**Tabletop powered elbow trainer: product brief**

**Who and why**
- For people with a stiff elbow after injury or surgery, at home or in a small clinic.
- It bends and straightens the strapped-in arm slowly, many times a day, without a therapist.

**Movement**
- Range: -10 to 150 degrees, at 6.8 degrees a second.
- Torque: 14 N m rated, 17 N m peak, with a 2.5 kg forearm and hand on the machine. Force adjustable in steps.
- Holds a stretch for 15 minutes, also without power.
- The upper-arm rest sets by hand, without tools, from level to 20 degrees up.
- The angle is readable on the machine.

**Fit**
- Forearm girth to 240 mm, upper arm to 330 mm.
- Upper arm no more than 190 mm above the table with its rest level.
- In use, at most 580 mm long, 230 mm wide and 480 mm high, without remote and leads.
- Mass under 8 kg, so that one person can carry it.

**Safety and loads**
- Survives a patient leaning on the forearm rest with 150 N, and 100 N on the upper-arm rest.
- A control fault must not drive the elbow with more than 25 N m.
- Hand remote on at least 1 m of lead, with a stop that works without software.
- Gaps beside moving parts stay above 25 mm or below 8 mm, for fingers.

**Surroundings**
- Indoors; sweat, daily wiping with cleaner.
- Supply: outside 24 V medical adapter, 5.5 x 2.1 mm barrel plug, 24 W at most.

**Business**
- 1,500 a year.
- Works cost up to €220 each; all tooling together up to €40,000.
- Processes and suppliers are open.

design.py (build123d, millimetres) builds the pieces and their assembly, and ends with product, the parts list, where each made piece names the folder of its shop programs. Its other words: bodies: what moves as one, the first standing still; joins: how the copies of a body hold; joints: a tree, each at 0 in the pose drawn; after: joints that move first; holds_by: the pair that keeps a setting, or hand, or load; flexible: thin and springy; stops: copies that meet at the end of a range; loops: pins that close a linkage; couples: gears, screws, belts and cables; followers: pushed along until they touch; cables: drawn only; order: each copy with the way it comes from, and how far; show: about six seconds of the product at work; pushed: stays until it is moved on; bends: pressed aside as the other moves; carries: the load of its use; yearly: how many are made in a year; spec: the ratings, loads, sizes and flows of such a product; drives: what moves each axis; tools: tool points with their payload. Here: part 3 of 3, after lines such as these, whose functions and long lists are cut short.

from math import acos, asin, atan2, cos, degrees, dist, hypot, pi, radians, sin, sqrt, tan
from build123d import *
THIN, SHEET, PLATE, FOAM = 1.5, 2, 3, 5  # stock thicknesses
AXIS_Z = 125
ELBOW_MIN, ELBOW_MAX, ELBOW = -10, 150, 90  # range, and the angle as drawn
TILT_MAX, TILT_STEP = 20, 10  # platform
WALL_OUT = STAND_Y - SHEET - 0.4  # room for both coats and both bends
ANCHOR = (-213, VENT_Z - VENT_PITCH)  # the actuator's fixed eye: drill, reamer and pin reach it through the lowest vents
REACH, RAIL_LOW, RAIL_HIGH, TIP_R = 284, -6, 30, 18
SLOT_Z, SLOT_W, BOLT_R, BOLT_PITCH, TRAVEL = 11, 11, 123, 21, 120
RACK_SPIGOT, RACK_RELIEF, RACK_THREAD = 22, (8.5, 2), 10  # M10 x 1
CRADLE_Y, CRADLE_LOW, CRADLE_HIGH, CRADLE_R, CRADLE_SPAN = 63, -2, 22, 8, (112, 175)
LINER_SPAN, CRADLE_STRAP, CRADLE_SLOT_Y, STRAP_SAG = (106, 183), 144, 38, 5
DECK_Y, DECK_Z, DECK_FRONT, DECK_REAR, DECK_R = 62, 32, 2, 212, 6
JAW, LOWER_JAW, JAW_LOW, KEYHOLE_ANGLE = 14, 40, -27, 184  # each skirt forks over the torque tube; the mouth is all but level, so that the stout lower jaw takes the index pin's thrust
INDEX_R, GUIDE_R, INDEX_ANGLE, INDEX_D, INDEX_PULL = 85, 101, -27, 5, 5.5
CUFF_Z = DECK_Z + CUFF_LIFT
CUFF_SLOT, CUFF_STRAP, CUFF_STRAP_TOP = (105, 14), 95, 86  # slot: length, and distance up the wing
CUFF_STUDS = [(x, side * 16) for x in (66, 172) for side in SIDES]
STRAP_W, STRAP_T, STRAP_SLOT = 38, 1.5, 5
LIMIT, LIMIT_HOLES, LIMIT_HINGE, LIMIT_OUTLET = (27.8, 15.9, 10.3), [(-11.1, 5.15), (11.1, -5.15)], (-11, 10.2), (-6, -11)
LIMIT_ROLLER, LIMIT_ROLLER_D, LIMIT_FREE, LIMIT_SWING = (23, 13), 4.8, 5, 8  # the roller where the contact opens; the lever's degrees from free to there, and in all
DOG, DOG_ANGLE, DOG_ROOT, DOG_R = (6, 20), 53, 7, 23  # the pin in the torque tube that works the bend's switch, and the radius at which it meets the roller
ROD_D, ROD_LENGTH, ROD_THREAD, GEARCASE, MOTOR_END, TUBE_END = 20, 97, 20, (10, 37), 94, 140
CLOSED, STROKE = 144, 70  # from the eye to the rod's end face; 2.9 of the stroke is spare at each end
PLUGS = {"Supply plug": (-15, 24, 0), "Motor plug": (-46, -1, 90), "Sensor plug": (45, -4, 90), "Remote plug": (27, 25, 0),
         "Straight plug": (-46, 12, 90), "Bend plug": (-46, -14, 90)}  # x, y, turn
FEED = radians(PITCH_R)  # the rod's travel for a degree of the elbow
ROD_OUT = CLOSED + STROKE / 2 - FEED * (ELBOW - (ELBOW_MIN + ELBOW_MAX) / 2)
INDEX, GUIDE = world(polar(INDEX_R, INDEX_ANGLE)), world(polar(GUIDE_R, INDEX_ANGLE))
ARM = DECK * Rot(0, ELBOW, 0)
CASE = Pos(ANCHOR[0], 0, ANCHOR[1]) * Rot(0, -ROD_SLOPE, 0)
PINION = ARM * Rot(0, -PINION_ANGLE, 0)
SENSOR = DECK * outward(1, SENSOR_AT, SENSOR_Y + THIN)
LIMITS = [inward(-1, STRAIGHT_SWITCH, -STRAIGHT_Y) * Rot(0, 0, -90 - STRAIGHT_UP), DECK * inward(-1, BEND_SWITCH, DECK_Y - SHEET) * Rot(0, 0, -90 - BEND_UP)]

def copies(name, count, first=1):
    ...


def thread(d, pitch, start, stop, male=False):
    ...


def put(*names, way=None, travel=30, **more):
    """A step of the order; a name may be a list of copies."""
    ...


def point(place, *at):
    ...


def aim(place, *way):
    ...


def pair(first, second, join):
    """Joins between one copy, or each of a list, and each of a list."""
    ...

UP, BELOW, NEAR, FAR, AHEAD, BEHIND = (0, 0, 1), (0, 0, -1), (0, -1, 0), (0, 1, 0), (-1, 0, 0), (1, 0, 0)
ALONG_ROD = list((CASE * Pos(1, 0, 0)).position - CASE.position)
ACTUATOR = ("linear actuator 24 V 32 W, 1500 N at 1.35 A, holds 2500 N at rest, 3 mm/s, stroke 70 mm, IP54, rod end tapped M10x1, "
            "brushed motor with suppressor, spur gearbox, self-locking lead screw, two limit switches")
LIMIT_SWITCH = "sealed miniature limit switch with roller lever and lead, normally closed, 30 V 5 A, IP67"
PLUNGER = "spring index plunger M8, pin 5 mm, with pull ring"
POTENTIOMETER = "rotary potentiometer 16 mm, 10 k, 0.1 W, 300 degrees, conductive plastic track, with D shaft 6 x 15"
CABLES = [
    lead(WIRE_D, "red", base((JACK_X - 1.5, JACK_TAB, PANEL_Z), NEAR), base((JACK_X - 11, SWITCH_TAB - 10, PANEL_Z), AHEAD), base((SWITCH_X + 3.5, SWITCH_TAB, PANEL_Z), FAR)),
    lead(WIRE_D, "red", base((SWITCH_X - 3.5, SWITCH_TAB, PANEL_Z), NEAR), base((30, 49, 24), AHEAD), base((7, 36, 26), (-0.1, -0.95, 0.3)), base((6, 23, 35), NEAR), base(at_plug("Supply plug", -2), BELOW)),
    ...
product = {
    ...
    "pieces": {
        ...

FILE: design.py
        "Actuator case": {"bought": ACTUATOR, "material": "aluminium A380", "finish": "aluminium", "grams": 720},
        "Actuator rod": {"bought": ACTUATOR, "material": "aluminium 6061-T6", "finish": "aluminium", "grams": 85, "threads": [thread(RACK_THREAD, 1, (0, 0, 0), (-ROD_THREAD, 0, 0))]},
        "Angle potentiometer": {"bought": POTENTIOMETER, "material": "steel DC01", "finish": "zinc steel", "grams": 6, "threads": [thread(7, 0.75, (0, 0, 0), (0, 0, -7), True)]},
        "Potentiometer shaft": {"bought": POTENTIOMETER, "material": "aluminium 6061-T6", "finish": "aluminium", "grams": 2},
        "Potentiometer nut": {"bought": "panel nut M7x0.75", "material": "brass C360", "finish": "nickel", "threads": [thread(7, 0.75, (0, 0, 0), (0, 0, 2))]},
        "Index plunger": {"bought": PLUNGER, "material": "stainless steel 303", "finish": "stainless steel", "threads": [thread(8, 1.25, (0, 0, 0), (0, 0, DECK_Y + 1 - WALL_OUT), True)]},
        "Index pin": {"bought": PLUNGER, "material": "stainless steel 420", "finish": "stainless steel"},
        "Pull ring": {"bought": "split ring 20 x 1.3", "material": "stainless spring steel 301", "finish": "stainless steel"},
        "Binder clip": {"bought": "binder clip 19 mm", "material": "spring steel", "finish": "#1fb0c0 paint"},
        "Clip handles": {"bought": "binder clip 19 mm", "material": "spring steel", "finish": "nickel"},
        "Star knob": {"bought": "star knob 28 mm with steel stud M6x10", "material": "PA6", "finish": "white plastic", "grams": 11, "threads": [thread(6, 1, (0, 0, 0), (0, 0, -10), True)]},
        "Foot": {"bought": "FOOT 30x2"},
        "Nose foot": {"bought": "self-adhesive rubber foot 20 x 4", "material": "rubber EPDM", "finish": "light grey rubber"},
        "Pivot screw": {"bought": "ISO7380 M6x20", "finish": "stainless steel"},  # with medium thread lock
        "Near brace screw": {"bought": "ISO7380 M6x20", "finish": "stainless steel"},  # with medium thread lock
        "Far brace screw": {"bought": "ISO7380 M6x10", "finish": "stainless steel"},  # with medium thread lock
        "Hub screw": {"bought": "ISO7380 M4x12", "finish": "stainless steel"},  # with medium thread lock
        "Hub pin": {"bought": "spring pin ISO 8752 4 x 12", "material": "spring steel", "finish": "blackened steel"},
        "Pinion pin": {"bought": "spring pin ISO 8752 6 x 16", "material": "spring steel", "finish": "blackened steel"},
        "Switch dog": {"bought": "spring pin ISO 8752 6 x 20", "material": "spring steel", "finish": "blackened steel"},
        "Limit switch": {"bought": LIMIT_SWITCH, "material": "PBT-GF30", "finish": "black plastic", "grams": 9},
        "Switch lever": {"bought": LIMIT_SWITCH, "material": "stainless steel 304", "finish": "stainless steel", "grams": 1},
        "Switch spacer": {"bought": "spacer 3.2 x 7 x 3", "material": "aluminium 6061-T6", "finish": "aluminium"},
        "Switch screw": {"bought": "ISO7380 M3x20", "finish": "stainless steel"},
        "Switch nut": {"bought": "ISO10511 M3"},
        "Rack nut": {"bought": "ISO4035 M10x1"},
        "Gear screw": {"bought": "TAPPING 2.9x19"},
        "Nose screw": {"bought": "flanged button head screw ISO 7380-2 M5 x 6", "material": "stainless steel 304", "finish": "stainless steel", "threads": [thread(5, 0.8, (0, 0, 0), (0, 0, -6), True)]},
        "Strap loop": {"bought": "welded rectangular loop for 38 mm webbing, wire 3 mm", "material": "stainless steel 304", "finish": "stainless steel"},
        "Gear retainer": {"bought": "push-on retainer for a 6 mm D shaft", "material": "spring steel", "finish": "zinc steel", "flexible": True},
        "Washer": {"bought": "ISO7089 M6", "finish": "stainless steel"},
        "Wall nut": {"bought": "CLINCH M6"},
        "Cover nut": {"bought": "CLINCH M5"},
        "Panel nut": {"bought": "CLINCH M4"},
        "Panel screw": {"bought": "ISO7380 M4x6", "finish": "stainless steel"},
        "Stop pin": {"bought": "STANDOFF M6x12"},
        "Anchor clip": {"bought": "DIN6799 6"},
        "Cradle screw": {"bought": "ISO7380 M5x14", "finish": "stainless steel"},  # with medium thread lock
        "Cradle nut": {"bought": "ISO4035 M5", "finish": "stainless steel"},
        "Cuff stud": {"bought": "STUD M4x15"},
        "Sensor stud": {"bought": "STUD M4x12"},
        "Guard stud": {"bought": "STUD M4x12"},
        "Stud nut": {"bought": "ISO10511 M4"},
        "Cuff spacer": {"bought": "spacer washer 4.3 x 10 x 2", "material": "aluminium 6061-T6", "finish": "aluminium"},
        "Board post": {"bought": "STANDOFF M3x6"},
        "Board screw": {"bought": "ISO7380 M3x6", "finish": "stainless steel"},
        "Supply plug": {"bought": "JST VH header and plug, 2 way, 10 A", "material": "PA6", "finish": "white plastic", "grams": 1.5},
        "Motor plug": {"bought": "JST XH header and plug, 2 way, 3 A", "material": "PA6", "finish": "white plastic", "grams": 0.6},
        "Sensor plug": {"bought": "JST XH header and plug, 3 way, 3 A", "material": "PA6", "finish": "white plastic", "grams": 0.8},
        "Remote plug": {"bought": "JST XH header and plug, 7 way, 3 A", "material": "PA6", "finish": "white plastic", "grams": 1.5},
        "Straight plug": {"bought": "JST PH header and plug, 2 way, 2 A", "material": "PA6", "finish": "white plastic", "grams": 0.3},
        "Bend plug": {"bought": "JST PH header and plug, 3 way, 2 A", "material": "PA6", "finish": "white plastic", "grams": 0.4},
        "Key plug": {"bought": "JST PH header and plug, 5 way, 2 A", "material": "PA6", "finish": "white plastic", "grams": 0.6},
        "Lead clip": {"bought": "self-adhesive cable clip 4 mm", "material": "PA6", "finish": "white plastic"},
        "Power switch": {"bought": "SWITCH rocker"},
        "Supply socket": {"bought": "JACK 5.5x2.1"},
        "Socket nut": {"bought": "ISO4035 M8x1"},
        "Gland": {"bought": "GLAND M12"},
        "Gland nut": {"bought": "ISO4035 M12x1.5"},
        "Stop button": {"bought": "latching stop button 12 mm, normally closed, 24 V 1 A", "material": "PA6", "finish": "red plastic", "grams": 6, "threads": [thread(12, 1, (0, 0, 0), (0, 0, -13), True)]},
        "Button nut": {"bought": "panel nut M12x1", "material": "brass C360", "finish": "nickel", "threads": [thread(12, 1, (0, 0, 0), (0, 0, 3))]},
        "Strain relief": {"bought": "strain relief grommet for 4.5 mm cable", "material": "rubber EPDM", "finish": "black rubber"},
        "Cord clamp": {"bought": "toothed cord clamp bar for 3 to 5 mm cable, holes 14 mm apart", "material": "PA6", "finish": "white plastic"},
        "Case screw": {"bought": "TAPPING 2.9x13"},
    },
    # Rollers and skirt bushes are free to turn, but count with the body that carries them
    "bodies": {
        "base": ["Housing-1"],
        "frame": ["Swing frame-1", "Near scale-1", "Far scale-1", *copies("Link bush", 2), "Torque tube-1", "Pinion-1", "Pinion pin-1", "Switch dog-1", *copies("Hub pin", 2), *copies("Hub screw", 6)],
        "cradle": ["Cradle-1", "Cradle liner-1", "Forearm strap-1", "Strap loop-1", *copies("Roller", 8), *copies("Roller axle", 4), *copies("Cradle screw", 4), *copies("Cradle nut", 4)],
        "platform": ["Platform-1", "Front pad-1", "Rear pad-1", "Cuff plate-1", "Cuff liner-1", *copies("Cuff stud", 4), *copies("Sensor stud", 2), *copies("Stud nut", 8), *copies("Cuff spacer", 4),
                     "Sensor bracket-1", "Angle potentiometer-1", "Potentiometer nut-1", "Lead clip-4", "Guard-1", *copies("Guard stud", 2), *copies("Skirt bush", 2), *copies("Stop pin", 2, 3), *copies("Buffer", 2, 3),
                     "Limit switch-2", *copies("Switch screw", 2, 3), *copies("Switch nut", 2, 3)],
        "straight lever": ["Switch lever-1"],
        "bend lever": ["Switch lever-2"],
        "sensor": ["Sensor gear-1", "Gear retainer-1", "Potentiometer shaft-1"],
        "upper strap": ["Upper strap-1", "Strap loop-2"],
        "actuator": ["Actuator case-1", "Gear case-1", "Far gear case-1", *copies("Gear screw", 2)],
        "rod": ["Actuator rod-1", "Rack-1", "Rack nut-1"],
        "index pin": ["Index pin-1", "Pull ring-1", "Binder clip-1", "Clip handles-1"],
    },
    "joins": [
        # Nuts, pins, posts and studs in sheet are self-clinching: the metal flows into an undercut behind their heads. They go in before the powder coat
        *pair("Housing-1", [*copies("Wall nut", 2), *copies("Panel nut", 4), *copies("Stop pin", 2), *copies("Board post", 4)], "press"),
        *pair("Nose cover-1", copies("Cover nut", 4), "press"),
        *pair("Board lid-1", copies("Panel nut", 2, 5), "press"),
        *pair(copies("Stop pin", 4), copies("Buffer", 4), "press"),
        *pair("Swing frame-1", [*copies("Link bush", 2), *copies("Hub pin", 2)], "press"),
        *pair("Torque tube-1", [*copies("Link bush", 2), *copies("Hub pin", 2), "Pinion pin-1", "Switch dog-1"], "press"),
        ["Pinion-1", "Pinion pin-1", "press"],
        *pair("Cuff plate-1", copies("Cuff stud", 4), "press"),
        *pair("Platform-1", [*copies("Sensor stud", 2), *copies("Guard stud", 2), *copies("Stop pin", 2, 3)], "press"),
        ["Potentiometer shaft-1", "Sensor gear-1", "press"],
        ["Potentiometer shaft-1", "Gear retainer-1", "clamp"],
        *pair("Anchor bearer-1", [*copies("Anchor ear", 2), "Housing-1"], "weld"),  # MIG fillets: the ears' outer sides; the bearer all round its ends to both walls, and to the floor beside the ears
        *pair("Housing-1", copies("Anchor ear", 2), "weld"),  # each leg in its slot
        *pair("Stand-1", copies("Foot", 4), "glue"),
        *pair("Housing-1", [*copies("Lead clip", 3), *copies("Slot strip", 2), *copies("Nose foot", 2)], "glue"),
        *pair("Platform-1", ["Front pad-1", "Rear pad-1", "Lead clip-4"], "glue"),
        *pair("Swing frame-1", ["Near scale-1", "Far scale-1"], "glue"),
        ["Cuff plate-1", "Cuff liner-1", "glue"],
        ["Cradle-1", "Cradle liner-1", "glue"],
        # Only the header is soldered: its plug, drawn in one with it, is crimped to the lead and pulls off
        *pair("Control board-1", [f"{name}-1" for name in PLUGS], "solder"),
        ["Key board-1", "Key plug-1", "solder"],
        ["Housing-1", "Power switch-1", "snap"],
        *pair("Pull ring-1", ["Index pin-1", "Clip handles-1"], "linked"),
    ],

    "joints": [
        # Each limit switch is set by itself to open just beyond the range, before its buffers are met. The bend's switch and buffers ride on the platform, and keep this order at every tilt
        {"name": "elbow", "type": "hinge", "on": "base", "moves": "frame", "at": [0, 0, AXIS_Z], "axis": FAR, "range": [ELBOW_MIN - ELBOW, ELBOW_MAX - ELBOW]},
        {"name": "cradle", "type": "slide", "on": "frame", "moves": "cradle", "at": point(ARM, -BOLT_R, 0, SLOT_Z), "axis": aim(ARM, -1, 0, 0), "range": [0, TRAVEL], "holds_by": "load"},  # it rolls freely with the forearm
        {"name": "tilt", "type": "hinge", "on": "base", "moves": "platform", "at": [0, 0, AXIS_Z], "axis": NEAR, "range": [0, TILT_MAX], "after": {"index": INDEX_PULL}, "holds_by": ["Index pin-1", "Platform-1"]},
        {"name": "index", "type": "slide", "on": "base", "moves": "index pin", "at": [INDEX[0], -WALL_OUT, INDEX[1]], "axis": NEAR, "range": [0, INDEX_PULL], "holds_by": ["Index plunger-1", "Index pin-1"]},
        {"name": "strap", "type": "slide", "on": "platform", "moves": "upper strap", "at": [CUFF_STRAP, 0, AXIS_Z + CUFF_Z], "axis": BEHIND,
         "range": [CUFF_STUDS[0][0] + (10 + STRAP_W) / 2 - CUFF_STRAP, CUFF_STUDS[-1][0] - (10 + STRAP_W) / 2 - CUFF_STRAP], "holds_by": "hand"},  # slid by hand, then held by friction once drawn tight
        {"name": "rock", "type": "hinge", "on": "base", "moves": "actuator", "at": [ANCHOR[0], 0, ANCHOR[1]], "axis": NEAR},
        {"name": "stroke", "type": "slide", "on": "actuator", "moves": "rod", "at": point(CASE, TUBE_END, 0, 0), "axis": ALONG_ROD, "range": [CLOSED - ROD_OUT, CLOSED + STROKE - ROD_OUT]},
        {"name": "sensor", "type": "hinge", "on": "platform", "moves": "sensor", "at": point(SENSOR, 0, 0, 0), "axis": FAR},
        {"name": "straight switch", "type": "hinge", "on": "base", "moves": "straight lever", "at": point(LIMITS[0], *LIMIT_HINGE, LIMIT[2] / 2), "axis": NEAR, "range": [0, LIMIT_SWING]},
        {"name": "bend switch", "type": "hinge", "on": "platform", "moves": "bend lever", "at": point(LIMITS[1], *LIMIT_HINGE, LIMIT[2] / 2), "axis": NEAR, "range": [0, LIMIT_SWING]},
    ],
    "loops": [{"between": ["actuator", "frame"], "at": [0, 0, AXIS_Z], "axis": FAR}],  # the gear case hangs on the torque tube, and the rack keeps it in line with the actuator
    "couples": [{"follows": "stroke", "drive": "elbow", "ratio": -FEED, "between": ["Rack-1", "Pinion-1"]}],
    "followers": [
        {"joint": "sensor", "between": ["Sensor gear-1", "Pinion-1"], "pushed": True},  # a planet on the platform: both the elbow and the tilt turn it
        {"joint": "straight switch", "between": ["Switch lever-1", "Swing frame-1"], "toward": -1},
        {"joint": "bend switch", "between": ["Switch lever-2", "Switch dog-1"], "toward": -1},
    ],
    # Run empty past 120 degrees, the cradle lies at its inner stop and the slack straps fold aside with their loops; cradle, nuts, cuff plate and deck stay clear up to the buffers
    "bends": [["Upper strap-1", "Cradle-1"], ["Upper strap-1", "Strap loop-1"], ["Forearm strap-1", "Cuff liner-1"]],
    "stops": [
        {"joint": "cradle", "at": 0, "between": ["Roller-5", "Swing frame-1"]},
        {"joint": "cradle", "at": TRAVEL, "between": ["Roller-6", "Swing frame-1"]},
        {"joint": "tilt", "at": 0, "between": ["Platform-1", "Cross brace-1"]},
        {"joint": "tilt", "at": TILT_MAX, "between": ["Platform-1", "Cross brace-1"]},
    ],
    # A patient who leans with 150 N on the cradle at its outer stop puts 40 N m on the axis and 1720 N on the locked screw, which holds 2500
    "drives": [{"joint": "elbow", "by": ["Actuator case-1", "Actuator rod-1"], "rated": 14, "peak": 17, "speed": 6.8}],
    "tools": [{"on": "Cradle-1", "at": point(ARM, -CRADLE_STRAP, 0, CRADLE_LOW + PLATE), "payload_kg": 2.5}],
    # Rails
    #   24 V, 2 A: from an outside medical adapter by the barrel socket, the rocker switch (red wires) and the black return to J1; then a 2 A fuse, a reverse diode and a clamp
    #   VM, 24 V, 0.8 A: from 24 V through the contact of relay K1
    #   5 V, 0.05 A: from 24 V by regulator U1, for the controller, the potentiometer and the remote
    # Actuator motor: bridge U2 from VM, plug J2, the 4 mm black lead in the floor clips. A divider caps the bridge at 0.8 A whatever the controller asks,
    #   and the controller reads the current at PA3. The screw locks itself: there is no brake
    # Trip: a comparator with its own shunt in VM opens K1 at 0.95 A, and holds it open until the supply is switched off. It needs neither the bridge nor the controller
    # Limit switches, normally closed: one in each motor line, by plugs J6 (straight) and J7 (bend) and their 3 mm grey leads. Each cuts its own way without the controller,
    #   and a diode across it lets the motor back off. The actuator's own switches lie 7 degrees beyond the range, and only guard its stroke
    # Angle potentiometer, which reads the angle between forearm and upper arm at any tilt: 5 V, wiper to the controller's input PA1, plug J3,
    #   the 3 mm grey lead, which hangs in a loop under the platform. A resistor pulls an open wiper to 0 V, which no angle gives
    # Keys and level lamps: 5 V, input PA2 and outputs PB0 and PB1, plug J4, the 4.5 mm remote lead and its five grey tails to the key board
    # Stop button, normally closed: in series with the coil of K1, plug J4, the remote lead and its two red tails. It cuts VM without the controller
    # The controller's program is left out. It has to end each move by the potentiometer, set the current by level, back off when the current rises,
    #   and keep the relay off after a stop until a key is pressed
    "cables": CABLES,
    "order": [
        put("Housing-1"),
        put("Anchor bearer-1", way=UP, travel=120), put(copies("Anchor ear", 2), way=UP, travel=120),
        put("Wall nut-1", way=FAR), put("Wall nut-2", way=NEAR), put(copies("Panel nut", 4), way=AHEAD, travel=10),
        put("Stop pin-1", way=NEAR), put("Stop pin-2", way=FAR), put(copies("Board post", 4), way=BELOW), put("Buffer-1", way=FAR), put("Buffer-2", way=NEAR),
        put(copies("Lead clip", 3), way=UP), put("Slot strip-1", way=FAR), put("Slot strip-2", way=NEAR),
        {"group": "controller", "steps": [put("Control board-1"), put([f"{name}-1" for name in PLUGS], way=UP)]},
        put("@controller", way=UP, travel=160), put(copies("Board screw", 4), way=UP),
        put("Stand-1", way=BELOW, travel=160), put(copies("Foot", 4), way=BELOW), put(copies("Nose foot", 2), way=BELOW),
        put("Washer-2", way=NEAR), put("Washer-4", way=FAR), put("Star knob-1", way=NEAR), put("Star knob-2", way=FAR),
        put("Power switch-1", "Supply socket-1", "Gland-1", way=FAR), put("Socket nut-1", "Gland nut-1", way=NEAR),
        put(copies("Switch screw", 2), way=FAR), put(copies("Switch spacer", 2), way=NEAR), put("Limit switch-1", "Switch lever-1", way=NEAR), put(copies("Switch nut", 2), way=NEAR),
        # All that turns on the elbow axis is built on the bench, along the torque tube, and is lowered into the housing as one
        {"group": "core", "steps": [
            put("Torque tube-1"), put("Pinion-1", way=NEAR, travel=90), put("Pinion pin-1", way=aim(PINION, 1, 0, 0)), put("Gear case-1", way=NEAR, travel=90),
            put("Switch dog-1", way=aim(ARM * Rot(0, -DOG_ANGLE, 0), 1, 0, 0)),
            {"group": "pusher", "steps": [put("Actuator case-1", "Actuator rod-1"), {"group": "rack", "steps": [put("Rack-1"), put("Rack nut-1", way=aim(CASE, -1, 0, 0))]}, put("@rack", way=aim(CASE, 1, 0, 0))]},
            put("@pusher", way=FAR, travel=90), put("Far gear case-1", way=FAR, travel=90), put("Gear screw-1", way=NEAR), put("Gear screw-2", way=FAR),
            {"group": "deck", "steps": [
                put("Platform-1"), put(copies("Sensor stud", 2), copies("Guard stud", 2), way=UP), put("Stop pin-3", way=FAR), put("Stop pin-4", way=NEAR),
                put("Buffer-3", way=NEAR), put("Buffer-4", way=FAR), put("Lead clip-4", way=BELOW),
                {"group": "cuff", "steps": [put("Cuff plate-1"), put(copies("Cuff stud", 4), way=UP), put("Cuff liner-1", way=UP), put("Strap loop-2", way=NEAR), put("Upper strap-1", in_place="threaded"), put(copies("Cuff spacer", 4), way=BELOW)]},
                {"group": "sensor", "steps": [
                    put("Sensor bracket-1"), put("Angle potentiometer-1", "Potentiometer shaft-1", way=FAR), put("Potentiometer nut-1", way=NEAR), put("Sensor gear-1", way=NEAR), put("Gear retainer-1", way=NEAR)]},
                put("@cuff", way=UP), put("@sensor", way=BELOW, travel=60), put(copies("Stud nut", 6), way=BELOW), put("Guard-1", way=BELOW, travel=120), put(copies("Stud nut", 2, 7), way=BELOW, travel=10),
                put("Front pad-1", "Rear pad-1", way=UP), put("Cross brace-1", way=FAR, travel=160), put("Index block-1", way=NEAR)]},
            put("@deck", way=aim(Rot(0, -KEYHOLE_ANGLE, 0), -1, 0, 0), travel=80), put("Skirt bush-1", way=NEAR), put("Skirt bush-2", way=FAR),
            put("Limit switch-2", "Switch lever-2", way=AHEAD), put(copies("Switch screw", 2, 3), way=NEAR), put(copies("Switch nut", 2, 3), way=FAR, travel=10),
            {"group": "swing", "steps": [put("Swing frame-1"), put("Near scale-1", way=NEAR), put("Far scale-1", way=FAR)]},
            put("@swing", way=UP, travel=120),
            put("Link bush-1", "Hub pin-1", way=NEAR), put(copies("Hub screw", 3), way=NEAR), put("Link bush-2", "Hub pin-2", way=FAR), put(copies("Hub screw", 3, 4), way=FAR),
            put("Pivot stub-1", way=NEAR), put("Pivot stub-2", way=FAR)]},
        put("@core", way=UP, travel=160),
        put("Anchor pin-1", way=FAR, travel=40), put(copies("Anchor clip", 2), way=UP),
        put("Washer-1", way=NEAR), put("Washer-3", way=FAR), put("Pivot screw-1", "Near brace screw-1", way=NEAR), put("Pivot screw-2", "Far brace screw-1", way=FAR),
        {"group": "cover", "steps": [put("Nose cover-1"), put(copies("Cover nut", 2), way=FAR, travel=3), put(copies("Cover nut", 2, 3), way=NEAR, travel=3)]},
        put("@cover", path=[[-14, 0, 0], [0, 0, 120]]), put(copies("Nose screw", 2), way=NEAR), put(copies("Nose screw", 2, 3), way=FAR),
        put("Index plunger-1", "Index pin-1", way=NEAR), put("Binder clip-1", "Clip handles-1", way=NEAR), put("Pull ring-1", in_place="opened"),
        {"group": "lid", "steps": [put("Board lid-1"), put(copies("Panel nut", 2, 5), way=UP, travel=10)]},
        put("@lid", way=BEHIND, travel=190), put(copies("Panel screw", 2, 5), way=BELOW),
        put("Rear panel-1", way=BEHIND, travel=100), put(copies("Panel screw", 4), way=BEHIND),
        put(copies("Roller", 2), way=FAR), put(copies("Roller", 2, 3), way=NEAR),
        {"group": "carrier", "steps": [put("Cradle-1"), put("Cradle liner-1", way=BEHIND), put("Strap loop-1", way=BEHIND), put("Forearm strap-1", in_place="threaded")]},
        put("@carrier", way=BEHIND, travel=60),
        put(copies("Roller", 2, 5), way=NEAR), put(copies("Roller", 2, 7), way=FAR), put(copies("Roller axle", 2), way=NEAR), put(copies("Roller axle", 2, 3), way=FAR),
        put(copies("Cradle nut", 4), way=BEHIND), put(copies("Cradle screw", 2), way=NEAR), put(copies("Cradle screw", 2, 3), way=FAR),
        {"group": "remote", "steps": [
            put("Remote top-1"), put("Stop button-1", way=UP), put("Button nut-1", way=BELOW), put("Keypad-1", way=BELOW),
            {"group": "keys", "steps": [put("Key board-1"), put("Key plug-1", way=BELOW)]},
            {"group": "cord", "steps": [put("Remote base-1"), put("Strain relief-1", way=UP), put("Cord clamp-1", way=UP), put(copies("Case screw", 2, 5), way=UP)]},
            put("@keys", way=BELOW), put("@cord", way=BELOW), put(copies("Case screw", 4), way=BELOW)]},
        put("@remote", way=UP),
    ],
    "show": [
        {"move": {"elbow": ELBOW_MIN - ELBOW, "cradle": 60}, "seconds": 1.6},
        {"move": {"elbow": ELBOW_MAX - ELBOW, "cradle": TRAVEL}, "seconds": 2.4},
        {"move": {"elbow": 0}, "seconds": 0.8},
        {"move": {"index": INDEX_PULL, "cradle": 0}, "seconds": 0.5},
        {"move": {"tilt": TILT_MAX}, "seconds": 0.6},
        {"move": {"index": 0}, "seconds": 0.2},
    ],
    "carries": [{"on": ["Cuff plate-1"], "newtons": 100}],
    "spec": {"size": [None, None, AXIS_Z + REACH], "grams": 6300,
             "volts": 24, "watts": 24,
             "loads": [{"joint": "elbow", "newton_metres": 40}, {"on": "Cradle-1", "newtons": 150, "way": AHEAD},
                       {"on": "Anchor pin-1", "newtons": 1720, "way": aim(CASE, -1, 0, 0), "at": point(CASE, 0, 0, 0)},
                       {"on": "Torque tube-1", "newtons": 1720, "way": aim(CASE, 1, 0, 0), "at": [0, 0, AXIS_Z]}]},
}
